Hi, my automation group wants to stop towing parts racks to the assembly lines. We need a flat, self-driving cart that slips under a rack, picks it up and carries it to the line. We'll build and look after about 50 a year ourselves, so tyres and batteries must be changeable in our own workshop with hand tools. Parts and our own hours should stay under €35,000 each.

The racks exist and won't change. They weigh up to 1000 kg loaded. Two flat rails run lengthwise, each 80 mm wide, 592 mm between centres, with undersides 205 to 212 mm above the floor. The posts leave 920 mm clear across and stand 1.4 m apart lengthwise. On level floor the feet must come at least 5 mm clear. The load's centre can be 100 mm off the rack's middle either way, and 700 mm above the rails. Park within 15 mm of the rack's mark; there's a code plate underneath. The cart should turn on the spot inside a 2 m circle, do 1.5 m/s loaded, and manage 2 degree gateway ramps and 4 degrees of cross-fall. Our hoist takes 400 kg.

People walk in the same aisles, so it must see all round and stop, to ISO 3691-4. It has to last an 8 hour shift on a charge. Our charging stations lower a six-pole shoe from above: two plus, two pilots, two minus, 40 mm apart, 60 A. The halls are indoors, 15 to 35 °C, and things do get spilled. If one dies under a rack, we need to get the rack down and roll the cart out without a crane.

The designer's answer:

**What the racks demand**

The lowest rail is at 205 mm, so the deck is at 200. With the base plate 30 mm above the floor, almost everything must fit in 170 mm. Width is 830 mm, 45 mm inside the posts on each side.

I park the rack's middle over the drive axle (x = 0, forward positive). With the load 100 mm ahead and 100 mm aside:

- The pads stand at x = 440 and -604. The front pair takes 704/1044 = 67 %, or 6.6 kN.
- The worst single pad takes 396/592 of that, 4.4 kN. The cross-fall and full braking shift the load's weight another 49 mm aside and 80 mm ahead, which makes 9.8 × 784/1044 × 445/592 = 5.5 kN.
- Cart and load weigh 1333 kg, 13.1 kN. A 2 degree ramp with 2 % rolling drag asks 13.1 × (0.035 + 0.02) = 0.72 kN at the tyres.

**Options weighed**

| Choice | Option | Result |
|---|---|---|
| Drive wheels | Sprung wheels | Even if the springs carried the whole empty cart, 3.27 kN × 0.5 friction × 0.333 m = 540 N m. Starting a turn on the spot is estimated at 615. Loses. |
| | Rockers shared with the front casters | Grip grows with the load: about 4.1 kN on the tyres, 680 N m. Chosen. |
| Rear casters | Fixed to the frame | Four support points; a twisted floor unloads a tyre. Loses. |
| | On a pendulum axle | Three points. Chosen. |
| Lift | One central lift with arms | 5.5 kN × 296 mm = 1.6 kN m. At 150 MPa that is a bar 30 deep and 72 wide over the battery, a fifth of its height. Loses. |
| | Screw jack under each pad | The load goes straight down. Chosen. |
| Frame | 40 mm square tube | Raises the battery floor 30 mm more than 10 mm plate does. Loses. |
| | Slotted, welded plate | No tooling, and the tabs locate the pieces. Chosen for height and cost. |

**Six wheels on an uneven floor**

Each rocker carries a drive unit at x = 0 and a caster swivel at 618, and turns on a 20 mm pin at 310. The rear casters hang on an axle that tilts about the centre line. A rocker swings 2.5 degrees each way, so the tyre follows the floor 20 mm above or below the casters' line. A ramp foot asks 11.

The pins lie 130 mm behind the front pads. Further forward they would take weight off the tyres; further back, the cart could tip when the front pads lift first.

On the cross-fall the combined centre moves to y = 125 mm. With the load ahead, the two rockers carry 9.8 kN and bear on the floor at y = ±303. The lower one takes (9.8 + 13.1 × 125/303) / 2 = 7.6 kN, and its caster 310/591 of that, 4.0 kN of its 4.4. Full braking adds 1.5 × 0.715/0.955 / 2 × 310/591 = 0.3 kN, which leaves almost nothing. With the load behind, the support triangle is about 180 mm half-wide at the combined centre. Full braking in reverse moves that centre 1.5 × 715 / 13.1 = 82 mm further back, where the half-width is about 145.

**Driving and stopping**

The ramp asks 0.72 kN × 0.075 m / 2 = 27 N m a wheel. A 2.2 N m motor through a 14:1 planetary set gives 2.2 × 14 × 0.94 = 29. At 3200 rpm the 150 mm tyre runs at 1.8 m/s. The reducer sits inside the hollow stub axle, and the hub turns on a pair of 70 × 90 angular contact bearings, so the motor shaft bears no wheel load.

Each 4 N m spring brake gives 4 × 14 / 0.075 = 750 N at the tyre. Ignoring rolling drag, the cart with a centred load stops from 1.8 m/s in 1.4 m on the level and 2.1 m down the ramp. With the load aside on a cross-fall the lighter tyre slides first, so the scanner fields must be longer than that.

**Raising a rack by 25 mm**

From the shelf at 97 mm to the deck there are 103 mm: jack and lid 72, lower overrun 2.5, screw flange 8.5, carrier 12, pad 8. A Tr 24 × 5 screw rises without turning in a bronze nut, which a 30:1 worm set drives. One servo turns both jacks of a pair, so they stay level. It gives 1.91 × 30 × 0.5 × 0.33 × 2π / 0.005 = 11.9 kN, against 6.6 needed. The pads rise at 8.3 mm/s and slow to 1 mm/s for the last 4 mm, so the full 25 mm takes about 6.5 s.

At the top, 22 mm of full thread stay in the nut, 4.4 turns. The worst pad's 5.5 kN presses them with 5500 / (4.4 × π × 21.5 × 2.5) = 7.4 MPa, which slow bronze bears. Each guide pin runs in one 25 mm bush and fills it at every height. A quarter of the payload on a pad's edge puts up to 90 N m on a pin, and 6 × 90 000 / (18 × 25²) = 48 MPa on the bush's ends, of about 140 allowed at this speed. The worst pad's 5.5 kN on its edge would make 90 × 5.5 / 2.45 = 202 N m and 108 MPa, which the bush still bears, but the pin's flange stays shut only to 130 N m. Whether a sagging rail loads that pad so near its edge is to be tested. Before release the flange and its M10 screw must be made to hold those 202 N m.

Worm and screw both lock themselves, so the rack stays up without power. The price is that it won't sink when a brake is released, and there is no hand crank.

**Pieces, at 50 carts a year**

| Family | Material | Process and what it asks |
|---|---|---|
| Frame, 6 to 10 mm | S355 | Laser, weld; pin bores reamed in line after welding |
| Rockers and rear axle, 12 and 20 mm | S355 | Laser, weld; bush seats reamed afterwards |
| Deck covers, 3 mm; bumper bands | S235 | Laser; the bands' corners are rolled |
| Side panels, belly hatch, equipment plates | 5052-H32 | Laser; flat blanks |
| Brows | 6061-T6 | Milled from plate |
| Jack and motor housings | 6061-T6 | Milled or turned; related bores in one set-up |
| Hubs, rims, shafts, pins | C45 | Turned; pivot and guide pins hardened and ground |
| Lift nuts | Phosphor bronze | Turned, threaded |
| Nose shells, contact well, fan carriers | PA12 | Powder printed; no moulds to pay off |
| Light strips | Polycarbonate | Routed |
| Pads | TPU | Milled from sheet |

Motors, gear sets, brakes, bearings, casters, battery, scanners and controllers are bought.

**Seeing, charging and rescue**

Two 275 degree safety scanners look out between nose and brow, and two small ones through the side grooves. An upward reader finds the rack's code plate.

The charging contacts lie 25 mm below the deck in a well that drains through the belly, because spills will land there. Plus stays dead until the shoe signals on both pilots. Each power pole has a 16 mm² lead.

For rescue, a 48 V service pack plugs into the right side and powers controls and lifts. A separate switch frees the wheel brakes without the controller.

**Cables**

Power runs mainly left of the battery and signals mainly right, through grommets and over a printed bridge above each drive unit. The bridge clears the highest swing by 5 mm. The wheel motor's leads are clipped to the arm and cross to the frame in a free loop.

**Assembly and workshop access**

1. Weld, machine and coat the frame.
2. Raise the rockers from below, pin them, and fit the wheels, front casters and rear axle.
3. Drop in the two equipment plates, wired up on the bench, then the scanners.
4. Fit the lift motors, shafts and jacks. Each jack is screwed down, then dowelled through its own housing.
5. Fit panels, nose shells and bumpers, then battery, brows, deck covers and pads.

The battery lifts out once the middle cover and two straps are off. With light strip and side panel off, a tyre comes out sideways on its rim after six screws.

**Check against the brief**

The model doesn't yet include the changes required below before release: it still has front casters rated at 4.4 kN and guide pin flanges good for 130 N m, and it lacks the lifts' hand drives, their brake releases and the spill guard for the deck's grilles.

- Payload 1000 kg: lift and drive forces met by calculation; the laden frame is to be tested. The guide pins' flanges must be strengthened first.
- Under the rack: met at nominal size. Flush buttons and rivets stand at 201.5 mm, 3.5 below the lowest rail; width is 830. How much of the 3.5 weld distortion and floor waves take is still to be worked out.
- Feet 5 mm clear: to be tested. The pads rise to 225, and about 1 mm of rear sag leaves 12 over the highest rack.
- Load centre: met for tipping on the 4 degree cross-fall when driving straight, 125 of about 180 mm, or of 145 when braking in reverse. A 3 m bend at 1.5 m/s there uses up the rest, so the controls must slow the cart for bends. **Missed for the front casters**: full braking there brings the lower one to 4.3 kN of its 4.4, which is to be tested. That leaves nothing for floor joints and bends, so before release the front casters must give way to ones with a higher rating at full speed, no taller and with no wider a swing. Whether any are sold in that size is still open.
- 2 m circle: met for size, 1.76 m. Turning from trailing casters has thin grip with a centred load (680 against 615 N m) and **too little** with the load 100 mm behind (about 600). A short arc must first swing them round, and that is to be tested, once a sum shows that the arc stays inside the circle.
- 1.5 m/s: met, 1.8.
- 2 degree ramp: met by calculation, for the drive (27 N m a wheel, against 29 steady and 85 peak) and for the rack's feet. With the tyres at a sharp ramp foot, the floor at the front posts is 24 mm up and the frame only 15. That costs 9 mm, so with a lift of 20 mm rails above about 210 would scrape. The racks can't change, so the jacks lift 25: 225 - 212 - 1 - 9 leaves 3 mm under the highest rack's feet, which is to be tested. Enter within about 20 degrees of square, or the rear axle reaches its stop.
- 400 kg: met, 333, with four M10 lifting points.
- Parking within 15 mm: to be tested.
- ISO 3691-4: to be tested and assessed. The bumper edges only report a touch; the scanners protect people.
- 8 hours: to be tested. 5.76 kWh allows 720 W on average if wholly emptied; the draw on your routes must be worked out.
- Charging shoe: met for poles, pitch and lead size; contact heating is to be tested.
- 15 to 35 °C and spills: to be tested. The deck's fan and speaker grilles are open, and need a guard against spills first.
- Workshop changes: met for the battery, with a hoist for its 50 kg, and for swapping a tyre with its rim. Missed for the tyre alone: a new one has to be pressed onto the rim, so keep spares ready on rims. Whether your workshop has a press for them is a question to you.
- Dead cart: with a flat battery, to be tested; it needs the service pack. Missed if a lift drive or the controls fail: the rack must then be jacked up off the pads. Before release each lift needs a hand drive on its worm shaft, reached from the side, and a release for its motor brake that works without the controls; the room for both, and for turning a crank close beside the rack's rear posts, must still be checked.
- €35,000: not costed; parts and hours must be priced before release. Untooled plate, printed shells and bought drive parts serve it.

design.py (build123d, millimetres) builds the pieces and their assembly, and ends with product, the parts list, where each made piece names the folder of its shop programs. Its other words: bodies: what moves as one, the first standing still; joins: how the copies of a body hold; joints: a tree, each at 0 in the pose drawn; stops: copies that meet at the end of a range; couples: gears, screws, belts and cables; rolls: how it runs on the floor; cables: drawn only; order: each copy with the way it comes from, and how far; show: about six seconds of the product at work; along: threaded on before the wire is fixed; carries: the load of its use; yearly: how many are made in a year; spec: the ratings, loads, sizes and flows of such a product; drives: what moves each axis; tools: tool points with their payload; tolerances: datums, sizes and fits that matter, by piece. Part 1 of 6:

FILE: design.py
"""Low-profile underride lifting robot for 1000 kg: +x forward, +y left, the floor at z = 0."""
import math
from collections import namedtuple

from build123d import *


# ---------------------------------------------------------------- outside
LENGTH, WIDTH, HEIGHT = 1612, 830, 200
BELLY, BUMPER_TOP, NOSE_TOP, BROW_Z = 30, 75, 126, 176
DECK_T, DECK_Y, DECK_END, DECK_CORNER = 3, 403, 676, 660
UNDER = HEIGHT - DECK_T
SEAMS = (-195, 223)  # between the three deck covers
BAY_X = sum(SEAMS) / 2
GAP = 0.5  # each cover stands back so far from a seam
EDGE_BREAK = 0.3  # cut edges that a hand meets are broken so much: by the chamfer mill, and on the bumper bands by hand
SKIN_Y, SKIN_T, SHELL_T, PANEL_ENDS = 408, 5, 3, (-551, 661)
GROOVE_Z, GROOVE_END, GROOVE_DEEP, GROOVE_BEVEL = (75, 105), 580, 58, 2
NOSE_X, NOSE_R, NOSE_SEAMS, NOTCH_X, SLOPE_Z = 798, 68, (160, 312), 666, 105
BROW_X, BROW_Y, BROW_R, BROW_EDGE, BROW_LIP_Y = 801, 368, 85, 3, 190
PANEL_SEAMS, BROW_SEAM_Y, SEAM_DEEP = (*SEAMS, -PANEL_ENDS[0]), 288, 0.4  # the butt seams of side panels and brows are scored
HAND_SLOT, HAND_SLOT_AT = (100, 33), (768, 229)
BAND_X, BAND_Y, BAND_R, BAND_T, BAND_END, BAND_GAP = 800, 409, 70, 3, 631, 9
TOE = LENGTH / 2 - BAND_X
BAR_Z, BAR_H, BAR_T, LONG_BAR, SHORT_BAR, SHORT_BAR_X = 56, 17, 3, 676, 82, 688
STRIP_HOOK, STRIP_SCREW_Z, STRIP_SCREW_XS = 683, 183.5, (-620, -204, 212, 628)
TAPE_L, TAPE_Z, TAPE_W, TAPE_T = 1200, 192, 7, 2
PAD, PAD_R, PAD_T, PAD_XS, PAD_Y, PAD_GAP = (128, 188), 24, 8, (440, -604), 296, 1.5
PAD_SCREW, PAD_PORTS = (54, 75), [(x, y) for x in (-39, 39) for y in (-45, -26, 26, 45)]
FAN_Y, FAN_DX, FAN_S, FAN_T, FAN_PITCH, FAN_Z = 290, 133, 60, 25, 50, 172
GRILLE_HOLE, GRILLE_PITCH, GRILLE_COUNT = 6, 9, 6
HANDLE, HANDLE_SCREW = (118, 28), (63, 19)
HANDLE_LIP = 18  # the fingertips hook so far under the cover
LABEL, LABEL_T, LABEL_AT, LABEL_RIVET = (100, 40), 0.5, (BAY_X, -368), 45
DISPLAY, SCREEN, DISPLAY_X, DISPLAY_STUD = (128, 190), (96, 152), 582, (50, 103)
SPEAKER_AT, SPEAKER_RINGS, SPEAKER_STEP, SPEAKER_STUD = (572, 325), 6, 6, 32
WELL_XS, WELL_YS, WELL_Z, WELL_BOSS = (267, 312, 356), (72, 143), 150, (272, 67, 158)
WELL_SCREWS = [(WELL_XS[0] - 5, WELL_YS[0] + 4), (WELL_XS[1] - 2, WELL_YS[1] + 6), (WELL_XS[2] + 3, WELL_YS[1] + 6)]
CONTACT, CONTACT_X, CONTACT_Z, CONTACT_PITCH, CONTACTS = (32, 34, 6), 335, 169, 40, 6
LEDGE_T, SPACER_D, PILOT_WASHER = 5, 9, (15, 1.2)  # under each contact
SPACER_PROUD = 0.4  # above the contact's printed bed: the screw clamps lug, spacer and contact metal to metal, and the O-ring holds them on the ledge
POWER_LUG, PILOT_LUG, LUG_OFFSET, LUG_L = (12, 2, 9), (10, 0.8, 4.5), 11, 12  # width and thickness of the palm, diameter of the barrel; its offset and length
# The well is sealed from the bay under it; its floor falls to a spout, which empties into a wider pipe through the belly
SUMP_Z, WELL_FALL, DRAIN_AT, SPOUT, DRAIN, FUNNEL, DRAIN_EAR = 144, 1, (308, 15), (14, 10, 20), (20, 16), (32, 113, 133), 24  # degrees; outside, bore, length; mouth, from z, to z
WELL_RIM, GASKET_T, GASKET_ROOM, GASKET_STOP_D = 12, 3, 2, 6
CONTACT_RING, READER_RING, RING_GROOVE = (SPACER_D, 2), (30, 2), (2.6, 1.5)  # O-rings: bore and cord; their groove: width and depth
READER, READER_AT = (38, 42, 16), (290, -32)
POST_AT, POST_D, POST_TOP = (333, 197), 26, 192
DECK_BUTTONS = [(-81, 360), (543, 192)]
SIDE_BUTTON = (523, 139)
SWITCH_X, SWITCH_YS, SWITCH_SINK = 697, {"reset": -173, "start": -123, "key": 158}, 20
ANTENNA, ANTENNA_AT, ANTENNA_SCREW = (76, 90), (757, 104), 50  # as seen with the rear brow turned to the front
STOP_X, STOP_Z, STOP_WALL = 698, 152, 4
RECESS_X, RECESS_Z, RECESS_Y, RECESS_SLANT, RECESS_T, RECESS_BACK = (-538, -330), (58, 148), 360, 21, 2.5, 4
ISOLATOR_AT, RELEASE_AT = (-454, 94), (-396, 90)
RESCUE_AT, SERVICE_BUTTON = (-501, 130), (-399, 130)  # under the roof of the recess
LAMP, LAMP_AT, LAMP_SCREW, LAMP_SEAM_Z = (68, 24), (246, 96), (47, 10), 120
LENS_AT, CORNER_LENS_AT, SPOT_AT, LENS_SINK = (187, 104), (328, 106), (-131, 99), 7
CAMERA_AT, CAMERA_W, CAMERA_LEAN, CAMERA_WINDOW = (776, 84, 81), 44, 22, (28, 18)
CAMERA_NOTCH = [(NOSE_X + 1, 44), (748, 61), (748, 122), (NOSE_X + 1, 157)]
END_SCANNER_X, SIDE_SCANNER = 730, (329, -350)  # the left one stands diagonally opposite
STRAP_X, STRAP_Y = 628, -130
HATCH_X, HATCH_T = (-545, -200), 5
HATCH_Y, HATCH_LAP = (-370, -180), 25  # under the isolator's terminals

# ---------------------------------------------------------------- frame
BASE_T, BASE_X, BASE_R = 10, 794, 64
FLOOR = BELLY + BASE_T
MEMBER_T, MEMBER_Y, MEMBER_END, MEMBER_LOW, LAP_Z = 8, 174, 716, 110, 115
MEMBER_IN, MEMBER_OUT = MEMBER_Y - MEMBER_T / 2, MEMBER_Y + MEMBER_T / 2
CROSS_XS = (SEAMS[0] - 8, SEAMS[1] + 8)
RAIL_T, RAIL_W = 8, 50
RAIL_Z = UNDER - RAIL_T
SIDE_T, SIDE_END = 6, 655
SIDE_IN = DECK_Y - SIDE_T
WALL_T, WALL_YS, WALL_PORT, WALL_PORT_D = 6, (59, 363), (130, 62), 30
SHELF_T, SHELF_TOP, SHELF_Y, SHELF_XS = 10, 97, 363, ((390, 518), (541, MEMBER_END))  # front and rear, each as seen from its end
RIB_Y, JACK_RIB_XS, JACK_RIB_L, JACK_RIB_STEP = 350, (394, 494), 48, 92  # the rocker runs between the short ribs under a front jack
POST_SEAT = 18  # a tongue of the front shelf reaches so far round the deck post
SEAT_X, SEAT_YS, SEAT_T = 683, (255, 358), 6
BROW_SCREWS = [(700, 272), (691, 312), (691, 337)]
TAB_L, TAB_H, TAB_PLAY = 40, 8, 0.4
MEMBER_TABS, CROSS_TABS, RIB_TAB, RIB_TAB_L = (-480, -100, 100, 400), (-90, 90), 205, 24
PORT_D, PORT_Y, PORT_Z, PORT_XS = 50, 215, 150, (-420, -265, 283, 590)
BRIDGE_L, BRIDGE_Z, BRIDGE_R, BRIDGE_YS, BRIDGE_SCREW = 180, 152, 14, (234, 268), (65, 184)  # the cables' floor over each wheel motor, 5 clear of its highest swing
CLIP_D, CLIP_W, CLIP_T, CLIP_LINER, CLIP_SCREW, CLIP_Y = 12, 12, 0.8, 1.5, 13.5, 247  # P-clips to DIN 3016 for the three leads of a drive unit
CLIP_H = CLIP_D / 2 + CLIP_LINER + CLIP_T
DECK_SCREW_Y, SEAM_SCREW, END_SCREW, DECK_TAB_X = 365, 15, (668, 150), -522
SOCKET_DX, SOCKET_Y, SOCKET_D = 195, 247, 16
PANEL_SCREW_ZS, PANEL_SCREW_XS, REBATE_H = (46, 167), (-610, -531, -215, -175, 203, 243, 531, 610), 3
GROOVE_SPANS = {"right": (RECESS_X[1] + 1, SIDE_SCANNER[0] - 55), "left": (PANEL_ENDS[0] + 1, SIDE_SCANNER[0] - 55), "short": (SIDE_SCANNER[0] + 55, GROOVE_END - 1)}
GROOVE_PLATE_XS, GROOVE_LAND = (-500, 555), 1
GROOVE_WALL_XS, GROOVE_PLAY = (-490, GROOVE_PLATE_XS[1]), 0.3  # beyond these the groove's wall goes into the panel's slot, with this play over and under it
PILLAR_X, PILLAR_D = 735, 12
PILLARS = {"middle": [(PILLAR_X, -90), (PILLAR_X, 146)], "lamp": [(PILLAR_X, -180), (PILLAR_X, -290)], "corner": [(PILLAR_X, -340), (700, -372)]}
FOOT_X, FOOT_YS, FOOT_T, FOOT_SCREWS = 745, (170, 335), 6, [(765, 195), (765, 310)]
BATTERY, BATTERY_SCREWS = (416, 332), [(x, y) for x in (-159, 77) for y in (-144, 144)]
BATTERY_PIN_XS, BATTERY_PIN = (-110, 150), (12, 6, 18, 3)  # unequal, so that it seats one way only; diameter, straight height, whole height, tip
PLUG_POCKET_L, PLUG_POCKET_YS, PLUG_POCKET_Z, PLUG_SOCKET_L = 90, (40, 110), 166, 20  # in the battery's top, at its rear edge
STRAP_W, STRAP_END, STUD_HEAD, FOAM = 24, 182, 1.5, (18, 300, 3)
BATTERY_TOP = RAIL_Z - 2  # the straps squeeze their foam by a third
# Each scanner's plate stands on three set screws, and a cap screw beside each locks it: 1 mm each way levels the beam by 1 degree
LEVEL_GAP, LEVEL_T, LEVEL_STEP = 1, 5, 11
SCANNER_Z = FLOOR + LEVEL_GAP + LEVEL_T
END_LOCKS, END_JACKS = [(-42, -66), (-42, 66), (58, -LEVEL_STEP / 2)], [(LEVEL_STEP - 42, -66), (LEVEL_STEP - 42, 66), (58, LEVEL_STEP / 2)]
SIDE_LOCKS, SIDE_JACKS = ([(x, y + dy) for x, y in ((-62, 54), (-62, -34), (62, -34))] for dy in (0, LEVEL_STEP))

# ---------------------------------------------------------------- running gear
WHEEL_D, TYRE_W, CASTER_D, CASTER_X, CASTER_TRAIL = 150, 50, 65, 618, 27
AXLE_Z, WHEEL_ROOM = WHEEL_D / 2, WHEEL_D / 2 + 6
CASTER_Y, CASTER_BOLT, CASTER_PLATE_T, CASTER_WELL = 275, (30, 42), 7, 138
# Each drive wheel shares a rocker with the front caster of its side, so all six wheels stand and the tyres' grip grows with the payload:
# 2.05 kN a tyre laden, 0.6 kN empty; the laden casters bear 2 kN at the front and 2.6 kN at the rear.
# The frame stands on three pins, those of the two rockers and that of the rear axle, so a twisted floor unloads no wheel.
# The rockers' pivots lie 130 behind the front pads, so that its own weight holds it down against the rated 500 kg on that pair alone
ARM_Y, ARM_T, ARM_R, BEAM_Y, BEAM_T, ARM_CLIP_X = 290, 12, 56, 242, 20, 125
PIVOT, PIVOT_D, EYE_R, BOSS_D, BOSS_L, LUG_T = (310, 62), 20, 31, 40, 78, 10
LUG_GAP, LUG_TOP, SET_SCREW_L = BOSS_L + 4, SHELF_TOP - SHELF_T, 12  # the pin spans from the long member to a lug, whose set screw keeps it from turning
BOSS_Y, LUG_Y = MEMBER_OUT + LUG_GAP / 2, MEMBER_OUT + LUG_GAP + LUG_T / 2
CROSS_BAR, CROSS_BAR_PROUD = (190, PIVOT[1]), 6  # it joins the arm to the beam, which passes inside the side scanner
CROSS_BAR_YS = (BEAM_Y - BEAM_T / 2 - CROSS_BAR_PROUD, ARM_Y + ARM_T / 2 + CROSS_BAR_PROUD)
SWING = 2.5  # degrees each way: the tyre follows the floor 20 mm above or below the casters' line; the foot of a 2 degree ramp asks 11
TAIL_X, TAIL_H, ROCKER_PLAY, ROCKER_NOTCH_Z, RISER_X, CASTER_SEAT_X = -212, 22, 4, 100, 523, 534
CASTER_SEAT_T = BEAM_T  # the seat overhangs the beam's nose and is cut from the same plate; fillet welds of 10 outside and behind, 7 inside
# The rear casters stand under the ends of a pendulum axle, whose pin lies along the centre line, as high as the rockers' pins, in two cheeks between the long members
PENDULUM_X, PENDULUM_LOW, PENDULUM_BOSS_L, PENDULUM_PLAY = -639, 31, 42, 3
PENDULUM_SWING, PENDULUM_NOTCH_Z = 0.8, 82.5  # degrees each way: one caster may stand 7.7 above the other, then the beam meets the roof of a long member's notch
PENDULUM_SEAT, PENDULUM_SEAT_AT, PENDULUM_SEAT_R = (72, 108), (622, 249), 5  # as seen from the rear end; it swings in a window of the shelf, under the jack
PENDULUM_SEAT_T = 12  # fillet welds of 10 ahead of the beam, 7 behind it and 5 across the seat's inner end; 6 each side of the boss
CHEEK_GAP, CHEEK_TOP, CHEEK_CROWN, CROWN_YS = PENDULUM_BOSS_L + 4, 85, 96, (20, 40)  # cheeks and beam rise round the pin, under the lift motor
CHEEK_XS = [PENDULUM_X + s * (CHEEK_GAP + LUG_T) / 2 for s in (-1, 1)]
CASTER_HEAD, KINGPIN, KINGPIN_M = (50, 8), (20, 14), 12  # diameter and depth; the rear casters have no top plate, but one screw in the kingpin
# The drive unit, along its axle: z runs outward from the arm's outer face
MOTOR_D, PILOT_D, STATOR_D, TIE_R, TIES, RATIO = 106, 60, 85, 48, 6, 14
STACK_Z, SHIELD_Z, BRAKE_Z, CAP_Z, HUB_Z, BEARING_Z = (-45.5, -22.5), (-65, -57), -101.3, (-115, -108.3), (10, 56), (25, 45)
BRAKE_R, HUB_BOLT_R, CARRIER_BOLT_R, ENCODER_R, HUB_D, HUB_END, HUB_CAP_T, RIM_T = 36, 50, 16, 21, 110, 52, 8.5, 6
HUB_FACE = HUB_Z[1] + HUB_CAP_T
TYRE_Z, RIM_D, RING_Z, RING_D, STEP_D = (12, 12 + TYRE_W), 120, (14, 52), 60, 74.5
RING_SCREW_Z, RING_SCREW_L, DOG_L = 20, 8, 2.5
SEAL, SEAL_Z, LIP_Z = (80, 100), (HUB_Z[0], HUB_Z[0] + 10), (14.5, 16.5)
SLEEVE_Z, SLEEVE_NOSE, SLEEVE_CONE = (8, BEARING_Z[0] - 0.3), 75.5, 20  # the seal's lead-in to ISO 6194: its small diameter, degrees
MOTOR_BEARING_ZS, SUN_KEY, BRAKE_KEY = (-16, -63), (4, 16, 10), (5, 16, -75)  # a key: width, length, middle
MOTOR_LEAD_Z, BRAKE_LEAD_Z, ENCODER_LEAD_Z, ENCODER_Z, ENCODER_FLAT = -49.5, -90, -104.8, (-109, -103), 4.5
# A turned piece is a list of steps: the z where it starts, then (diameter, z where that diameter ends)
# Bearing rings that turn against their load are pressed (shafts k6, hub N7); the others are bonded, or float between shoulders in H7 seats
STUB_OUT = [-4, (PILOT_D - 0.03, 0), (MOTOR_D, SLEEVE_Z[0]), (STEP_D, BEARING_Z[0]), (70, RING_Z[1])]
STUB_IN = [-4, (30, RING_Z[0]), (RING_D + 0.03, RING_Z[1])]
LOCK_NUT_THREAD = (70, 1.5, BEARING_Z[1], RING_Z[1])
THREAD_UNDER = 2  # the axle's thread runs on under the outer bearing, so the nut meets the bearing before the thread's end
STUB_THREAD = (*LOCK_NUT_THREAD[:2], BEARING_Z[1] - THREAD_UNDER, RING_Z[1])
LOCK_NUT_OUT = [BEARING_Z[1], (76, BEARING_Z[1] + 1), (82, RING_Z[1])]
LOCK_NUT_IN = [BEARING_Z[1], (LOCK_NUT_THREAD[0], RING_Z[1])]
SLEEVE_OUT, SLEEVE_IN = [SLEEVE_Z[0], (SEAL[0], SLEEVE_Z[1])], [SLEEVE_Z[0], (STEP_D + 0.06, SLEEVE_Z[1])]
HUB_OUT = [HUB_Z[0], (HUB_D, HUB_END)]
HUB_IN = [HUB_Z[0], (SEAL[1], SEAL_Z[1]), (84, BEARING_Z[0]), (89.98, HUB_END)]
HUB_CAP_OUT = [BEARING_Z[1], (89.94, HUB_END), (HUB_D - 0.2, HUB_FACE - RIM_T), (82, HUB_FACE)]
HUB_CAP_IN = [BEARING_Z[1], (84, HUB_Z[1]), (16, HUB_FACE)]
RIM_OUT = [HUB_Z[0], (RIM_D + 4, TYRE_Z[0]), (RIM_D, HUB_FACE)]  # the tyre's band is pressed against this lip
RIM_IN = [HUB_Z[0], (HUB_D + 0.14, HUB_FACE - RIM_T), (82.5, HUB_FACE)]  # the band closes this bore by 0.08: it still slides on the hub, and spares the bearings
HOUSING_OUT = [SHIELD_Z[1], (MOTOR_D, -ARM_T), (PILOT_D - 0.03, -5)]
HOUSING_IN = [SHIELD_Z[1], (STATOR_D + 0.04, STACK_Z[1]), (82, -16), (32.03, -7), (26, -5)]  # stator and front bearing are bonded in
SHIELD_OUT = [SHIELD_Z[0], (MOTOR_D, SHIELD_Z[1]), (STATOR_D, -54)]
SHIELD_IN = [SHIELD_Z[0], (26, MOTOR_BEARING_ZS[1] - 0.3), (32, -54)]
SHAFT_OUT = [ENCODER_Z[0] + 0.2, (9.98, ENCODER_Z[1]), (13.98, -64), (15.01, -54), (20, STACK_Z[0]), (50.96, STACK_Z[1]), (54, -20), (20, -16), (15.01, -5), (11.97, 22)]
CAP_OUT = [CAP_Z[0], (60, CAP_Z[1]), (MOTOR_D + 5, SHIELD_Z[0] + 5)]
CAP_IN = [CAP_Z[0] + 2, (16, -111), (54, BRAKE_Z), (MOTOR_D + 0.05, SHIELD_Z[0] + 5)]  # it shuts the brake in, and the end shield centres it
BOSS_OUT, BOSS_IN = [-BOSS_L / 2, (BOSS_D, BOSS_L / 2)], [-BOSS_L / 2, (23, BOSS_L / 2)]
CROSS_BAR_OUT = [CROSS_BAR_YS[0], (BOSS_D, CROSS_BAR_YS[1])]
PIVOT_GRIP = MEMBER_T + LUG_GAP + LUG_T
PIVOT_PIN_OUT = [-PIVOT_GRIP - 5, (PIVOT_D - 0.04, 0), (26, 4)]
PIVOT_GROOVE = (19, -PIVOT_GRIP - 2.1, -PIVOT_GRIP - 0.8)  # DIN 471 for 20, clear of the long member
PENDULUM_BOSS_OUT, PENDULUM_BOSS_IN = ([-PENDULUM_BOSS_L / 2, (d, PENDULUM_BOSS_L / 2)] for d in (BOSS_D, BOSS_IN[1][0]))
PENDULUM_GRIP = CHEEK_GAP + 2 * LUG_T
PENDULUM_PIN_OUT = [-PENDULUM_GRIP - 5, *PIVOT_PIN_OUT[1:]]
PENDULUM_GROOVE = (PIVOT_GROOVE[0], *(z + PIVOT_GRIP - PENDULUM_GRIP for z in PIVOT_GROOVE[1:]))
SOCKET_OUT = [-RAIL_T - 3, (22, -RAIL_T), (SOCKET_D + 0.04, 0), (SOCKET_D - 0.96, DECK_T)]
POST_OUT = [0, (POST_D, POST_TOP - SHELF_TOP)]

# ---------------------------------------------------------------- lift: z runs up from the shelf, x toward the worm
STROKE, OVERRUN, LEAD, SCREW_D = 25, 2.5, 5, 24  # the hard stops lie an overrun beyond each end of the stroke; Tr 24 x 5 locks itself
JACK_X, JACK_Y, JACK_H, JACK_R = (-45, 76), 67, 66, 12
JACK_BOLTS, JACK_DOWELS = [(x, s * y) for x, y in ((-34, 38), (67, 50)) for s in (-1, 1)], [(67, -30), (67, 30)]
# The nut turns between two thrust bearings: a 51107 bears the load, and a 51108 (63 kN) with the lid's six screws (30 kN) the drive's peak of 20 kN on the lower stop
Thrust = namedtuple("Thrust", "bore d high ball")
LOAD_BEARING, STOP_BEARING, THRUST_BALLS = Thrust(35, 52, 12, 6.35), Thrust(40, 60, 13, 7.14), 19
SHIM, END_FLOAT = (48, 0.5), 0.1  # DIN 988: bore and thickness, chosen for this float
CHAMBER_D, CHAMBER_Z, THRUST_D, THRUST_Z, LID_BOLT_R = 68, 14, LOAD_BEARING.d, 5, 38.5
MODULE, TEETH, WORM_D, BACKLASH, GEAR_Z, WORM_L = 2, 30, 24, 0.3, (24, 40), 36
HELIX = math.degrees(math.asin(MODULE / WORM_D))
WORM_LEAD = math.pi * MODULE / math.cos(math.radians(HELIX))
GEAR_D = TEETH * WORM_LEAD / math.pi
WORM_X, WORM_Z, WORM_SEAT = 42.1, sum(GEAR_Z) / 2, (32, 9)
WORM_SHOULDER = JACK_Y - WORM_SEAT[1] - 0.15  # end float between the retainers
RETAINER, RETAINER_T, RETAINER_BORE, RETAINER_SCREW = (35, 60), 4, 27, 23
GUIDE_Y, PIN_D, PIN_FLANGE, COLLAR, PIN_ROOM, BUSH, BUSH_Z = 52, 18, (34, 8), (22, 6, 11), 23, (20, 25), 41
LID_TOP, CARRIER_T, FLANGE_BOLT_R = 72, 12, 17.5
# A switch sees a guide pin's collar from 4 mm before its end of the stroke, where the lift slows to 1 mm/s, and loses it 1 mm beyond, which cuts the drive short of the stop
LIMIT_ZS, LIMIT_GAP = (10, 32), 1  # their thread sets the gap
LIMIT_REACH = -JACK_X[0] - COLLAR[0] / 2 - LIMIT_GAP
CARRIER_Z = HEIGHT - PAD_T - CARRIER_T - SHELF_TOP
SHIM_Z = GEAR_Z[1] + STOP_BEARING.high
LID_OUT = [SHIM_Z - 3, (CHAMBER_D - 0.04, JACK_H), (85, LID_TOP)]
WIPER_D, WIPER_Z, LID_BEARING_Z = 34, (65, 69), (56, 63)
LID_IN = [LID_OUT[0], (STOP_BEARING.d + 1, SHIM_Z + SHIM[1] + END_FLOAT), (47.03, LID_BEARING_Z[1] + 0.5),  # the 6807's outer ring floats, and takes no thrust
          (42, WIPER_Z[0]), (WIPER_D, WIPER_Z[1]), (25, LID_TOP)]
GEAR_BORE, NUT_KEY = 40, (6, 14, WORM_Z, 16.5)  # DIN 6885 A: width, length, middle, floor above the axis
NUT_OUT = [8, (35.02, 17), (48, GEAR_Z[0]), (GEAR_BORE + 0.02, GEAR_Z[1] + 5), (38, LID_BEARING_Z[0]), (35.01, LID_BEARING_Z[1])]
THREAD_CREST, THREAD_PLAY, THREAD_FLANK = 0.25, 0.15, 15  # ISO 2904, 7H/7e: room over each crest, so 24.5 in the nut and 18.5 on the screw; end play; degrees
THREAD_DEEP, NUT_CORE, NUT_THREAD_Z = LEAD / 2 + THREAD_CREST, SCREW_D - LEAD, (30, 63)
THREAD_FLOOR = (LEAD + THREAD_PLAY) / 2 - (LEAD / 2 + 2 * THREAD_CREST) * math.tan(math.radians(THREAD_FLANK))  # width of the groove's floor
NUT_IN = [(13, NUT_OUT[0]), (12.5, NUT_OUT[0] + 0.5), (12.5, NUT_THREAD_Z[0]), (NUT_CORE / 2, NUT_THREAD_Z[0] + 3), (NUT_CORE / 2, NUT_THREAD_Z[1] - 3), (12.5, NUT_THREAD_Z[1])]  # radius, z
THREAD_CHAMFER = 3  # both ends of the screw's thread are chamfered to below its root, so that it runs out without a feather edge
LEAD_SCREW_OUT = [10, (SCREW_D, 62), (SCREW_D - 2 * THREAD_CHAMFER, LID_TOP + OVERRUN), (46, CARRIER_Z), (15.97, CARRIER_Z + 5)]
PIN_OUT = [COLLAR[2], (PIN_D - 0.04, CARRIER_Z - PIN_FLANGE[1]), (PIN_FLANGE[0], CARRIER_Z), (13.97, CARRIER_Z + 5)]  # the flange stays shut to 130 N m; a quarter of the payload on the pad's edge asks 90, the worst pad's 5.5 kN there 202
COLLAR_OUT = [COLLAR[1], (COLLAR[0], COLLAR[2])]
WORM_OUT = [-JACK_Y - 1, (15.01, -WORM_SHOULDER), (18, -WORM_L / 2), (WORM_D + 2 * MODULE, WORM_L / 2), (18, WORM_SHOULDER), (15.01, 72), (14, 93)]
SERVO, SERVO_L, SERVO_SHAFT, SERVO_BOLT = 60, 160, 115, 24.75  # 60 mm servo flange: pilot 50, bolt circle 70
COUPLING_L, COUPLING_YS, CROSS_SHAFT_OUT = 35, (SERVO_SHAFT + 2.5, 200.5), [SERVO_SHAFT + 5, (14, 198)]
GUARD_D, GUARD_T, GUARD_EAR = 40, 3, 30
MOUNT_W, MOUNT_T, MOUNT_FOOT, MOUNT_BOLT = 72, 4, 50, (24, 115)
REAR_MOUNT_W, REAR_MOUNT_FOOT, REAR_MOUNT_BOLT_Y = 86, 34, 105  # it spans the rear axle's cheeks, and the leads from the end wall pass beside its foot

# ---------------------------------------------------------------- electrics
TRAY_T, TRAY_Y, POWER_XS, CONTROL_XS = 6, 162, (-599, -222), (245, 660)
TRAY_TOP = FLOOR + TRAY_T
UNITS = {  # length, width and height of the case, and where each stands
    "traction": ((130, 90, 40), [(-310, -105), (-310, 105)]), "lift": ((90, 60, 32), [(465, -125), (-465, 125)]),
    "contactor": ((50, 50, 62), [(-430, -45), (-430, 20), (385, -15)]), "fuse": ((70, 28, 35), [(-300, -34)]), "block": ((80, 60, 45), [(-300, 22)]),
    "converter": ((100, 60, 40), [(-535, -55)]), "precharge": ((50, 16, 16), [(-430, 70)]), "charge fuse": ((70, 28, 35), [(295, -15)]),
    "control fuse": ((40, 16, 25), [(-425, -82)]), "branches": ((50, 60, 35), [(-562, -118)]), "relays": ((50, 60, 35), [(-562, 118)]),
    "computer": ((150, 120, 50), [(335, 90)]), "safety": ((130, 90, 45), [(325, -105)]), "inertial": ((40, 40, 20), [(592, 40)]),
    "switch": ((90, 60, 40), [(595, 110)]), "radio": ((90, 60, 30), [(-465, -125)])}
EAR, EAR_T = 7, 3
SIDE_FUSES = {"rescue": (-500, 72), "release": (-415, 72)}  # on the right long member, behind the isolator and over the belly hatch
SWITCH_DEEP = 60  # the isolator's and the brake release's terminals, behind the face of the recess
BOARD, BOARD_HOLE, BOARD_T, STANDOFF_H = (124, 84), (57, 37), 1.6, 8
BOARDS_AT = [(582, -43), (536, -43)]  # front and rear, each as seen from its end; both lift out past their lift motor
PLUG_PITCH, PLUG_Y = 11.5, 26
PLUG_ROWS = (("fan 1", "fan 2", "tape", "long bar", "short bar 1", "short bar 2", "marker 1", "marker 2", "spot", "supply"),
             ("bus", "button 1", "button 2", "button 3", "button 4", "range 1", "range 2", "range 3", "range 4"))
PLUGS = {name: ((k - (len(row) - 1) / 2) * PLUG_PITCH, s * PLUG_Y) for row, s in zip(PLUG_ROWS, (-1, 1)) for k, name in enumerate(row)}

# ---------------------------------------------------------------- features
X, Y, Z = Vector(1, 0, 0), Vector(0, 1, 0), Vector(0, 0, 1)
LOW, CUT, SIDES = (Align.CENTER, Align.CENTER, Align.MIN), Mode.SUBTRACT, (-1, 1)
PITCH = {3: 0.5, 4: 0.7, 5: 0.8, 6: 1, 8: 1.25, 10: 1.5}
CORE = {3: 2.5, 4: 3.3, 5: 4.2, 6: 5, 8: 6.8, 10: 8.5}
CLEAR = {3: 3.4, 4: 4.5, 5: 5.5, 6: 6.6, 8: 9, 10: 11, 12: 13.5}
Drilled = namedtuple("Drilled", "at along d depth through tap sink ream pitch", defaults=(0, 0, False, 0))


def corners(dx, dy, x=0, y=0):
    return [(x + i * dx, y + j * dy) for i in SIDES for j in SIDES]


def ring(r, count, start=0):
    return [(r * math.cos(a), r * math.sin(a)) for a in (math.radians(start + 360 * k / count) for k in range(count))]


def paired(points):
    """Each point, and its mirror image across the centre line."""
    return [(x, s * y) for x, y in points for s in SIDES]


def turned(points):
    """Each point, and its place at the other end of the robot."""
    return [(s * x, s * y) for s in (1, -1) for x, y in points]


def level(points, z):
    return [(x, y, z) for x, y in points]


def tapped(m, points, depth, along=-Z, through=True, pitch=0):
    return [Drilled(Vector(p), along, m - pitch if pitch else CORE[m], depth, through, m, pitch=pitch) for p in points]


def sunk(m, points, depth, along=-Z, d=0):
    """Holes for ISO 10642 heads."""
    return [Drilled(Vector(p), along, d or CLEAR[m], depth, True, sink=2.24 * m) for p in points]


def plain(d, points, depth, along=-Z, through=True, ream=False):
    return [Drilled(Vector(p), along, d, depth, through, ream=ream) for p in points]


def rect(x0, x1, y0, y1, r=0, mode=Mode.ADD):
    with Locations(((x0 + x1) / 2, (y0 + y1) / 2)):
        RectangleRounded(abs(x1 - x0), abs(y1 - y0), r, mode=mode) if r else Rectangle(abs(x1 - x0), abs(y1 - y0), mode=mode)


def discs(d, points, mode=CUT):
    with Locations(*points):
        Circle(d / 2, mode=mode)


def outline(points, mode=Mode.ADD):
    area = sum(a[0] * b[1] - a[1] * b[0] for a, b in zip(points, [*points[1:], points[0]]))
    Polygon(*(points if area > 0 else points[::-1]), align=None, mode=mode)


def box(x0, x1, y0, y1, z0, z1, mode=Mode.ADD):
    with Locations(((x0 + x1) / 2, (y0 + y1) / 2, (z0 + z1) / 2)):
        Box(abs(x1 - x0), abs(y1 - y0), abs(z1 - z0), mode=mode)


def rods(d, points, length, along=Z, mode=Mode.ADD):
    with Locations(*[Location(Plane(p, z_dir=along)) for p in points]):
        Cylinder(d / 2, length, align=LOW, mode=mode)


def score(lines, deep):
    """Square V-grooves along level lines; each comes in from outside, and ends in the cutter's cone."""
    for a, b in ((Vector(a), Vector(b)) for a, b in lines):
        side = (b - a).normalized().cross(Z) * deep
        add(Solid.extrude(Face(Wire.make_polygon([a - side, a + side, a - Z * deep])), b - a), mode=CUT)
        add(Solid.revolve(Face(Wire.make_polygon([b, b + side, b - Z * deep])), 180, Axis(b, Z)), mode=CUT)


def drill(holes):
    """A blind hole ends in the drill's point; a blind thread is drilled three pitches deeper."""
    tools = []
    for h in holes:
        r, core = (h.tap or h.d) / 2, h.d / 2
        end = h.depth + (3 * PITCH[h.tap] if h.tap and not h.through else 0)
        mouth = [(h.sink / 2, 0), (r, h.sink / 2 - r)] if h.sink else [(r, 0)]
        floor = [(0, end)] if h.through else [*([(core, h.depth), (core, end)] if h.tap else []), (0, end + 0.6 * core)]
        section = Face(Wire.make_polygon([(u, 0, v) for u, v in [(0, 0), *mouth, (r, h.depth), *floor]]))
        tools.append(Plane(h.at, z_dir=h.along) * Solid.revolve(section, 360, Axis.Z))
    add(tools, mode=CUT)


def contour(steps, inside=False, edge=0.5):
    """(radius, z) along a list of steps, each free edge with its lead-in chamfer."""
    way, zs, rs, points = (1 if inside else -1), [steps[0], *(s[1] for s in steps[1:])], [s[0] / 2 for s in steps[1:]], []
    for k, r in enumerate(rs):
        drops = (edge if j in (-1, len(rs)) else max(way * (rs[j] - r), 0) for j in (k - 1, k + 1))
        first, last = (drop if drop < edge + 0.05 else edge for drop in drops)
        points += [(r + way * first, zs[k]), (r, zs[k] + first), (r, zs[k + 1] - last), (r + way * last, zs[k + 1])]
    return [p for k, p in enumerate(points) if not k or math.dist(p, points[k - 1]) > 1e-6]


def half_section(outside, inside=None, edge=0.5, grooves=()):
    outer = contour(outside, edge=edge)
    inner = contour(inside, True, edge) if inside else [(0, outer[0][1]), (0, outer[-1][1])]
    with BuildSketch(Plane.XZ) as section:
        outline(outer + inner[::-1])
        for d, z0, z1 in grooves:
            rect(d / 2, d, z0, z1, mode=CUT)
    return section.sketch


def sleeve(outer, inner, z0, z1, edge=0.3):
    return half_section([z0, (outer, z1)], [z0, (inner, z1)], edge)


def spot(at, up=Z, along=None):
    return Location(Plane(at, x_dir=along or (Y if abs(up.X) > 0.9 else X), z_dir=up))


def spots(points, up=Z):
    return [spot(p, up) for p in points]


def within(frames, places):
    return [frame * place for frame in frames for place in places]


# ---------------------------------------------------------------- where the screws are
LIFT_SHAFT_XS = (PAD_XS[0] + WORM_X, PAD_XS[1] - WORM_X)
ALL_PILLARS = turned(PILLARS["middle"] + paired(PILLARS["lamp"] + PILLARS["corner"]))
END_SCANNER_BOLTS, SIDE_SCANNER_BOLTS = corners(30, 40), corners(38, 25, y=15)
SCANNER_LOCKS, SCANNER_JACKS = (turned([(END_SCANNER_X + x, y) for x, y in end] + [(SIDE_SCANNER[0] + x, SIDE_SCANNER[1] + y) for x, y in side])
                                for end, side in ((END_LOCKS, SIDE_LOCKS), (END_JACKS, SIDE_JACKS)))
MOUNT_BOLTS = [(LIFT_SHAFT_XS[0] + s * MOUNT_BOLT[0], MOUNT_BOLT[1]) for s in SIDES]
REAR_MOUNT_BOLTS = [(x, -REAR_MOUNT_BOLT_Y) for x in CHEEK_XS]
TRAY_BOLTS = [paired([(x0 + 8, TRAY_Y - 8), (x1 - 8, TRAY_Y - 8)]) for x0, x1 in (POWER_XS, CONTROL_XS)]
BATTERY_PINS = [(BAY_X + x, 0) for x in BATTERY_PIN_XS]
STRAP_XS = (SEAMS[1] - SEAM_SCREW, SEAMS[0] + SEAM_SCREW)
GUARD_SCREWS = [(x - math.copysign(GUARD_EAR, x), SHELF_TOP + WORM_Z) for x in LIFT_SHAFT_XS]
LABEL_RIVETS = [(s * LABEL_RIVET, 0) for s in SIDES]
PANEL_SCREWS = [(x, z) for x in PANEL_SCREW_XS for z in PANEL_SCREW_ZS]
STRIP_SCREWS = [(x, STRIP_SCREW_Z) for x in STRIP_SCREW_XS]
SEAM_YS = (-DECK_SCREW_Y, 0, DECK_SCREW_Y)
REAR_COVER_SCREWS = [(SEAMS[0] - SEAM_SCREW, y) for y in SEAM_YS] + paired([(DECK_TAB_X, DECK_SCREW_Y), (-END_SCREW[0], END_SCREW[1])])
MIDDLE_COVER_SCREWS = [(x, y) for x in (SEAMS[0] + SEAM_SCREW, SEAMS[1] - SEAM_SCREW) for y in SEAM_YS]
FRONT_LIP_SCREWS = paired([END_SCREW, (END_SCREW[0] - 2, DECK_SCREW_Y - 5)])
FRONT_COVER_SCREWS = [(SEAMS[1] + SEAM_SCREW, y) for y in SEAM_YS] + FRONT_LIP_SCREWS
HANDLE_SCREWS = [p for s in SIDES for p in corners(*HANDLE_SCREW, BAY_X, s * FAN_Y)]
SOCKETS = corners(SOCKET_DX, SOCKET_Y, BAY_X)
DISPLAY_STUDS = corners(*DISPLAY_STUD, DISPLAY_X)
SPEAKER_STUDS = [p for at in paired([SPEAKER_AT]) for p in corners(SPEAKER_STUD, SPEAKER_STUD, *at)]
CONTACT_YS = [(k - (CONTACTS - 1) / 2) * CONTACT_PITCH for k in range(CONTACTS)]
READER_SCREWS = [(READER_AT[0], READER_AT[1] + s * 12) for s in SIDES]
CAMERA_SCREWS = [(CAMERA_AT[0] - 12, CAMERA_AT[1] + s * 12) for s in SIDES]
RECESS_SCREWS = [(x, z) for x in (RECESS_X[0] - 5, RECESS_X[1] + 5) for z in (RECESS_Z[0] + 4, RECESS_Z[1] - 4)]
BRIDGE_SCREWS = [(s * BRIDGE_SCREW[0], BRIDGE_SCREW[1]) for s in SIDES]
SIDE_FUSE_SCREWS = [(x + s * (UNITS["control fuse"][0][0] / 2 + EAR), z) for x, z in SIDE_FUSES.values() for s in SIDES]
DRAIN_SCREW = (DRAIN_AT[0] - DRAIN_EAR, DRAIN_AT[1])
RIB_X = -SHELF_XS[1][0] - MEMBER_T / 2
WALL_X = MEMBER_END + WALL_T / 2
HATCH_SCREWS = [(x + s * 14, y + t * 14) for x, s in zip(HATCH_X, (1, -1)) for y, t in zip(HATCH_Y, (1, -1))]

# ---------------------------------------------------------------- welded frame
BASE_HOLES = (tapped(6, level(MOUNT_BOLTS + TRAY_BOLTS[0] + TRAY_BOLTS[1], BASE_T), BASE_T) + plain(8, level(BATTERY_PINS, BASE_T), BASE_T, ream=True)
              + sunk(4, level(ALL_PILLARS, 0), BASE_T, Z) + sunk(5, level(turned(paired(FOOT_SCREWS)), 0), BASE_T, Z) + tapped(5, level(SCANNER_LOCKS, BASE_T), BASE_T)
              + tapped(5, level([(STRAP_X + 12, STRAP_Y), *HATCH_SCREWS], 0), BASE_T, Z))


def seat_windows(points):
    """Room for the rear axle's seats."""
    with Locations(*points):
        RectangleRounded(*(size + 2 * PENDULUM_PLAY for size in PENDULUM_SEAT), PENDULUM_SEAT_R + PENDULUM_PLAY, mode=CUT)


def make_base_plate():
    long, wide = (TAB_L + TAB_PLAY) / 2, (MEMBER_T + TAB_PLAY) / 2
    with BuildPart() as plate:
        with BuildSketch():
            RectangleRounded(2 * BASE_X, 2 * DECK_Y, BASE_R)
            discs(CASTER_WELL, corners(CASTER_X, CASTER_Y))
            discs(DRAIN[0] + 2, [DRAIN_AT])
            rect(HATCH_X[0] + HATCH_LAP, HATCH_X[1] - HATCH_LAP, HATCH_Y[0] + HATCH_LAP, HATCH_Y[1] - HATCH_LAP, 15, CUT)
            for s in SIDES:  # the rocker goes in from below, and its wheel comes off sideways
                rect(-WHEEL_ROOM, WHEEL_ROOM, s * ARM_Y, s * WIDTH, 8, CUT)
                rect(-58, 62, s * (MEMBER_OUT + 1), s * (ARM_Y + 20), 8, CUT)  # motor
                rect(TAIL_X - 3, CROSS_BAR[0], s * (ARM_Y - 9), s * (ARM_Y + 9), 3, CUT)
                rect(ARM_CLIP_X - 10, ARM_CLIP_X + 10, s * (ARM_Y - 26), s * ARM_Y, 3, CUT)
                rect(CROSS_BAR[0] - EYE_R - 3, CROSS_BAR[0] + EYE_R + 3, s * (CROSS_BAR_YS[0] - 3), s * (CROSS_BAR_YS[1] + 3), 3, CUT)
                rect(PIVOT[0] - EYE_R - 3, PIVOT[0] + EYE_R + 3, s * (BOSS_Y - LUG_GAP / 2), s * (BOSS_Y + LUG_GAP / 2), 3, CUT)
                rect(CROSS_BAR[0], CASTER_X, s * (BEAM_Y - BEAM_T / 2 - ROCKER_PLAY), s * (BEAM_Y + BEAM_T / 2 + ROCKER_PLAY), 3, CUT)
                rect(CASTER_SEAT_X - 4, CASTER_X, s * (CASTER_Y - CASTER_BOLT[1] - 13), s * (CASTER_Y + CASTER_BOLT[1] + 13), 8, CUT)
            with Locations((PENDULUM_X, 0)):  # the rear axle goes in from below too
                Rectangle(BEAM_T + 2 * PENDULUM_PLAY, 2 * CASTER_Y, mode=CUT)
                RectangleRounded(CHEEK_GAP, 2 * EYE_R, 3, mode=CUT)
                SlotCenterToCenter(CHEEK_GAP + LUG_T, BASE_T, mode=CUT)  # the way to its pin's set screws
            seat_windows(paired([(-PENDULUM_SEAT_AT[0], PENDULUM_SEAT_AT[1])]))
            with Locations(*[(x, y) for x in CHEEK_XS for y in CROSS_TABS]):
                Rectangle(LUG_T + TAB_PLAY, 2 * long, mode=CUT)
            for x, y in paired([(x, MEMBER_Y) for x in MEMBER_TABS]):
                rect(x - long, x + long, y - wide, y + wide, mode=CUT)
            for x, y in [(x, y) for x in CROSS_XS for y in CROSS_TABS]:
                rect(x - wide, x + wide, y - long, y + long, mode=CUT)
            with Locations(*paired([(RIB_X, RIB_TAB)] + [(x, RIB_TAB + step) for x in JACK_RIB_XS for step in (0, JACK_RIB_STEP)])):
                Rectangle(2 * wide, RIB_TAB_L + TAB_PLAY, mode=CUT)
        extrude(amount=BASE_T)
        drill(BASE_HOLES)
    return plate.part


HATCH_HOLES = sunk(5, level(HATCH_SCREWS, 0), HATCH_T, Z)


def make_belly_hatch():
    with BuildPart() as hatch:
        with BuildSketch():
            rect(*HATCH_X, *HATCH_Y, 12)
        extrude(amount=HATCH_T)
        drill(HATCH_HOLES)
    return hatch.part


def tabs(places, length=TAB_L):
    for u in places:
        rect(u - length / 2, u + length / 2, FLOOR - TAB_H, FLOOR)


MEMBER_HOLES = tapped(4, level(BRIDGE_SCREWS + GUARD_SCREWS + SIDE_FUSE_SCREWS, MEMBER_T), MEMBER_T) + tapped(4, [(x, RAIL_Z, MEMBER_T / 2) for x in STRAP_XS], 10, -Y, False)
MEMBER_PIVOT = plain(PIVOT_D, [(*PIVOT, MEMBER_T)], MEMBER_T, ream=True)

def make_long_member():
    with BuildPart() as member:
        with BuildSketch():
            rect(-MEMBER_END, MEMBER_END, FLOOR, MEMBER_LOW)
            rect(LIFT_SHAFT_XS[1], SIDE_END, FLOOR, UNDER)
            tabs(MEMBER_TABS)
            for x in LIFT_SHAFT_XS:  # the lift's shaft guards pass here
                rect(x - GUARD_D / 2 - 1, x + GUARD_D / 2 + 1, SHELF_TOP + WORM_Z - GUARD_D / 2 - 1, HEIGHT + 40, GUARD_D / 2, CUT)
            for x, strap in zip(CROSS_XS, STRAP_XS[::-1]):
                rect(x - (MEMBER_T + TAB_PLAY) / 2, x + (MEMBER_T + TAB_PLAY) / 2, LAP_Z, HEIGHT, mode=CUT)
                rect(x, strap - math.copysign(STRAP_W / 2 + 1, x), RAIL_Z, HEIGHT, mode=CUT)  # seat of a battery strap
            rect(PENDULUM_X - BEAM_T / 2 - PENDULUM_PLAY, PENDULUM_X + BEAM_T / 2 + PENDULUM_PLAY, 0, PENDULUM_NOTCH_Z, 3, CUT)  # the rear axle's stop
            discs(PORT_D, [(x, PORT_Z) for x in PORT_XS])
        extrude(amount=MEMBER_T)
        drill(MEMBER_HOLES + MEMBER_PIVOT)
    return member.part


def make_cross_member():
    with BuildPart() as member:
        with BuildSketch():
            rect(-SIDE_IN, SIDE_IN, FLOOR, RAIL_Z)
            tabs(CROSS_TABS)
            for s in SIDES:
                rect(s * (MEMBER_IN - TAB_PLAY / 2), s * (MEMBER_OUT + TAB_PLAY / 2), BELLY, LAP_Z, mode=CUT)
                rect(s * (SKIN_Y - GROOVE_DEEP - 4), s * WIDTH, GROOVE_Z[0] - 6, GROOVE_Z[1] + 6, 5, CUT)
                for y, t in ((ARM_Y, ARM_T), (BEAM_Y, BEAM_T)):
                    rect(s * (y - t / 2 - ROCKER_PLAY), s * (y + t / 2 + ROCKER_PLAY), 0, ROCKER_NOTCH_Z, 3, CUT)
            discs(PORT_D, [(s * PORT_Y, PORT_Z) for s in SIDES])
            rect(*PLUG_POCKET_YS, PLUG_POCKET_Z - 4, HEIGHT, 6, CUT)  # the battery's plug
        extrude(amount=MEMBER_T)
    return member.part


SIDE_HOLES = tapped(4, level(PANEL_SCREWS + STRIP_SCREWS, SIDE_T), SIDE_T)
TAPE_LEAD_X = 290


def make_side_plate():
    with BuildPart() as plate:
        with BuildSketch():
            rect(-SIDE_END, SIDE_END, FLOOR, UNDER)
            rect(-GROOVE_END - 10, GROOVE_END + 10, GROOVE_Z[0] - 5, GROOVE_Z[1] + 5, 5, CUT)
            rect(RECESS_X[0] - 14, RECESS_X[1] + 14, RECESS_Z[0] - 4, RECESS_Z[1] + 4, 3, CUT)
            rect(-WHEEL_ROOM, WHEEL_ROOM, -WHEEL_ROOM, AXLE_Z + WHEEL_ROOM, 50, CUT)  # the wheel comes off through this arch
            for s in SIDES:  # and the rocker's pin through one of these
                rect(s * PIVOT[0] - 14, s * PIVOT[0] + 14, PIVOT[1] - 14, GROOVE_Z[1], 13, CUT)
            discs(34, [SIDE_BUTTON])
            rect(-TAPE_LEAD_X - 5, -TAPE_LEAD_X + 5, TAPE_Z - 5, HEIGHT + 5, 3, CUT)
        extrude(amount=SIDE_T)
        drill(SIDE_HOLES)
    return plate.part


def make_end_wall():
    with BuildPart() as wall:
        with BuildSketch():
            rect(*WALL_YS, FLOOR, BROW_Z)
            discs(WALL_PORT_D, [WALL_PORT])
        extrude(amount=WALL_T)
    return wall.part


def shelf_holes(end):
    """The shelf at the front (0) or the rear (1), as if it lay at the front on the left; the front one takes a deck post too."""
    bolts, dowels = ([(abs(PAD_XS[end]) + x, PAD_Y + y, SHELF_T) for x, y in points] for points in (JACK_BOLTS, JACK_DOWELS))
    return ([] if end else plain(CLEAR[8], [(*POST_AT, SHELF_T)], SHELF_T)) + tapped(6, bolts, SHELF_T) + plain(6, dowels, SHELF_T, ream=True)


def make_shelf(end):
    x0, x1 = SHELF_XS[end]
    with BuildPart() as shelf:
        with BuildSketch():
            outline([(x0, MEMBER_OUT), (x1, MEMBER_OUT), (x1, SHELF_Y), (x0 + 13, SHELF_Y), (x0, RIB_Y)])
            if end:
                seat_windows([PENDULUM_SEAT_AT])
            else:
                rect(POST_AT[0] - POST_SEAT, x0, MEMBER_OUT, POST_AT[1] + POST_SEAT)
        extrude(amount=SHELF_T)
        drill(shelf_holes(end))
    return shelf.part


def make_shelf_rib(length=RIB_Y - MEMBER_OUT):
    end = MEMBER_OUT + length
    with BuildPart() as rib:
        with BuildSketch():
            outline([(MEMBER_OUT + 8, FLOOR), (end, FLOOR), (end, SHELF_TOP - SHELF_T), (MEMBER_OUT, SHELF_TOP - SHELF_T), (MEMBER_OUT, FLOOR + 8)])
            tabs([RIB_TAB], RIB_TAB_L)
        extrude(amount=MEMBER_T)
    return rib.part


BROW_SEAT_HOLES = tapped(4, level(BROW_SCREWS, SEAT_T), SEAT_T)


def make_brow_seat():
    with BuildPart() as seat:
        with BuildSketch():
            rect(SEAT_X, MEMBER_END, *SEAT_YS)
        extrude(amount=SEAT_T)
        drill(BROW_SEAT_HOLES)
    return seat.part


RAIL_HOLES = (tapped(4, [(s * SEAM_SCREW, DECK_SCREW_Y, RAIL_T) for s in SIDES], RAIL_T)
              + plain(SOCKET_D, [(BAY_X + SOCKET_DX - SEAMS[1], SOCKET_Y, RAIL_T)], RAIL_T, ream=True))


def make_deck_rail():
    with BuildPart() as rail:
        with BuildSketch():
            rect(-RAIL_W / 2 - 4, RAIL_W / 2, STRAP_END + 4, SIDE_IN)
        extrude(amount=RAIL_T)
        drill(RAIL_HOLES)
    return rail.part


DECK_TAB_HOLES = tapped(4, [(0, DECK_SCREW_Y, RAIL_T)], RAIL_T)


def make_deck_tab():
    with BuildPart() as tab:
        with BuildSketch() as shape:
            rect(-12, 12, DECK_SCREW_Y - 12, SIDE_IN)
            fillet(shape.vertices().group_by(Axis.Y)[0], 6)
        extrude(amount=RAIL_T)
        drill(DECK_TAB_HOLES)
    return tab.part


LUG_HOLES = tapped(5, [(PIVOT[0], LUG_TOP, LUG_T / 2)], LUG_TOP - PIVOT[1] - PIVOT_D / 2 + 1, -Y) + plain(PIVOT_D, [(*PIVOT, LUG_T)], LUG_T, ream=True)


def make_pivot_lug():
    """It spans from the front cross member to under the jack's shelf."""
    back, front = CROSS_XS[1] + MEMBER_T / 2, JACK_RIB_XS[0] + MEMBER_T / 2
    with BuildPart() as lug:
        with BuildSketch():
            outline([(back + 8, FLOOR), (front, FLOOR), (front, LUG_TOP), (back, LUG_TOP), (back, FLOOR + 8)])
        extrude(amount=LUG_T)
        drill(LUG_HOLES)
    return lug.part


CHEEK_HOLES = (tapped(5, [(-REAR_MOUNT_BOLT_Y, CHEEK_TOP, LUG_T / 2)], 10, -Y, False) + tapped(5, [(0, FLOOR, LUG_T / 2)], PIVOT[1] - FLOOR - PIVOT_D / 2 + 1, Y)
               + plain(PIVOT_D, [(0, PIVOT[1], LUG_T)], LUG_T, ream=True))


def make_axle_cheek():
    """One of two between the long members: they hold the rear axle's pin, and carry the rear lift motor."""
    end = MEMBER_IN - TAB_PLAY / 2
    half = [(end - 8, FLOOR), (end, FLOOR + 8), (end, CHEEK_TOP), (CROWN_YS[1], CHEEK_TOP), (CROWN_YS[0], CHEEK_CROWN)]
    with BuildPart() as cheek:
        with BuildSketch() as shape:
            outline(half + [(-y, z) for y, z in half[::-1]])
            fillet([v for v in shape.vertices() if abs(abs(v.X) - CROWN_YS[1]) < 0.1], 30)
            tabs(CROSS_TABS)
        extrude(amount=LUG_T)
        drill(CHEEK_HOLES)
    return cheek.part


STRAP_HOLES = tapped(4, [(0, 0, RAIL_T)], RAIL_T) + sunk(4, [(0, s * MEMBER_Y, RAIL_T) for s in SIDES], RAIL_T)


def make_battery_strap():
    """It lies wholly under the middle cover, so the battery comes out with the other covers on."""
    with BuildPart() as strap:
        with BuildSketch():
            RectangleRounded(STRAP_W, 2 * STRAP_END, 4)
        extrude(amount=RAIL_T)
        drill(STRAP_HOLES)
    return strap.part


def scanner_plate_holes(side):
    bolts, locks, jacks = (SIDE_SCANNER_BOLTS, SIDE_LOCKS, SIDE_JACKS) if side else (END_SCANNER_BOLTS, END_LOCKS, END_JACKS)
    return sunk(5, level(bolts, 0), LEVEL_T, Z) + plain(CLEAR[5], level(locks, LEVEL_T), LEVEL_T) + tapped(5, level(jacks, LEVEL_T), LEVEL_T)


def make_scanner_plate(side):
    with BuildPart() as plate:
        with BuildSketch():
            for area in ([(-70, 53, -44, 73), (0, 70, -44, -15)] if side else [(-52, 64, -56, 56), (-50, -22, -74, 74)]):
                rect(*area, 6)
        extrude(amount=LEVEL_T)
        drill(scanner_plate_holes(side))
    return plate.part


SOCKET_HOLES = tapped(10, [(0, 0, DECK_T)], DECK_T - SOCKET_OUT[0])  # for an M10 eye bolt
POST_HOLES = tapped(10, [(0, 0, POST_TOP - SHELF_TOP)], 18, through=False) + tapped(8, [(0, 0, 0)], 14, Z, False)


def make_turned(outside, inside=None, holes=(), grooves=(), edge=0.5):
    with BuildPart() as piece:
        revolve(half_section(outside, inside, edge, grooves), Axis.Z)
        if holes:
            drill(holes)
    return piece.part


def make_lifting_socket():
    return make_turned(SOCKET_OUT, holes=SOCKET_HOLES)


def make_deck_post():
    return make_turned(POST_OUT, holes=POST_HOLES)


# ---------------------------------------------------------------- deck
def cover_holes(m4, m3=()):
    return sunk(4, level(m4, DECK_T), DECK_T, d=4.8) + sunk(3, level(m3, DECK_T), DECK_T)


REAR_COVER_HOLES = cover_holes(REAR_COVER_SCREWS)
MIDDLE_COVER_HOLES = cover_holes(MIDDLE_COVER_SCREWS + BATTERY_SCREWS, HANDLE_SCREWS) + plain(2, [(LABEL_AT[0] + x, LABEL_AT[1], DECK_T) for x, _ in LABEL_RIVETS], DECK_T)
FRONT_COVER_HOLES = cover_holes(FRONT_COVER_SCREWS, paired(WELL_SCREWS))
BUTTON_HOLE, PANEL_HOLE, HOOK_R = 19.4, 22.3, 5  # holes for 19 mm buttons, and for 22 mm devices to IEC 60947-5-1


def end_cover_outline(way, seam, pad_x):
    half = [(seam + way * GAP, DECK_Y), (way * DECK_CORNER, DECK_Y), (way * (DECK_END - GAP), BROW_Y)]
    with BuildSketch() as shape:
        outline(half + [(x, -y) for x, y in half[::-1]])
        fillet([v for v in shape.vertices() if abs(abs(v.X) - DECK_CORNER) < 0.1], HOOK_R + 2)
        with Locations(*paired([(pad_x, PAD_Y)])):
            RectangleRounded(PAD[0] + 2 * PAD_GAP, PAD[1] + 2 * PAD_GAP, PAD_R + PAD_GAP, mode=CUT)
    return shape.sketch


def well_plan(grow=0):
    (x0, x1, x2), (y0, y1) = WELL_XS, WELL_YS
    half = [(x0 - grow, y0 + grow), (x1 - grow, y0 + grow), (x1 - grow, y1 + grow), (x2 + grow, y1 + grow)]
    return half + [(x, -y) for x, y in half[::-1]]


def make_rear_cover():
    with BuildPart() as cover:
        extrude(end_cover_outline(-1, SEAMS[0], PAD_XS[1]), DECK_T)
        drill(REAR_COVER_HOLES)
    return cover.part


def make_middle_cover():
    with BuildPart() as cover:
        with BuildSketch():
            rect(SEAMS[0] + GAP, SEAMS[1] - GAP, -DECK_Y, DECK_Y)
            with Locations(*corners(FAN_DX, FAN_Y, BAY_X)):
                with GridLocations(GRILLE_PITCH, GRILLE_PITCH, GRILLE_COUNT, GRILLE_COUNT):
                    Rectangle(GRILLE_HOLE, GRILLE_HOLE, mode=CUT)
            with Locations(*paired([(BAY_X, FAN_Y)])):
                RectangleRounded(*HANDLE, 2, mode=CUT)
            discs(SOCKET_D, SOCKETS)
            discs(BUTTON_HOLE, DECK_BUTTONS[:1])
        extrude(amount=DECK_T)
        drill(MIDDLE_COVER_HOLES)
    return cover.part
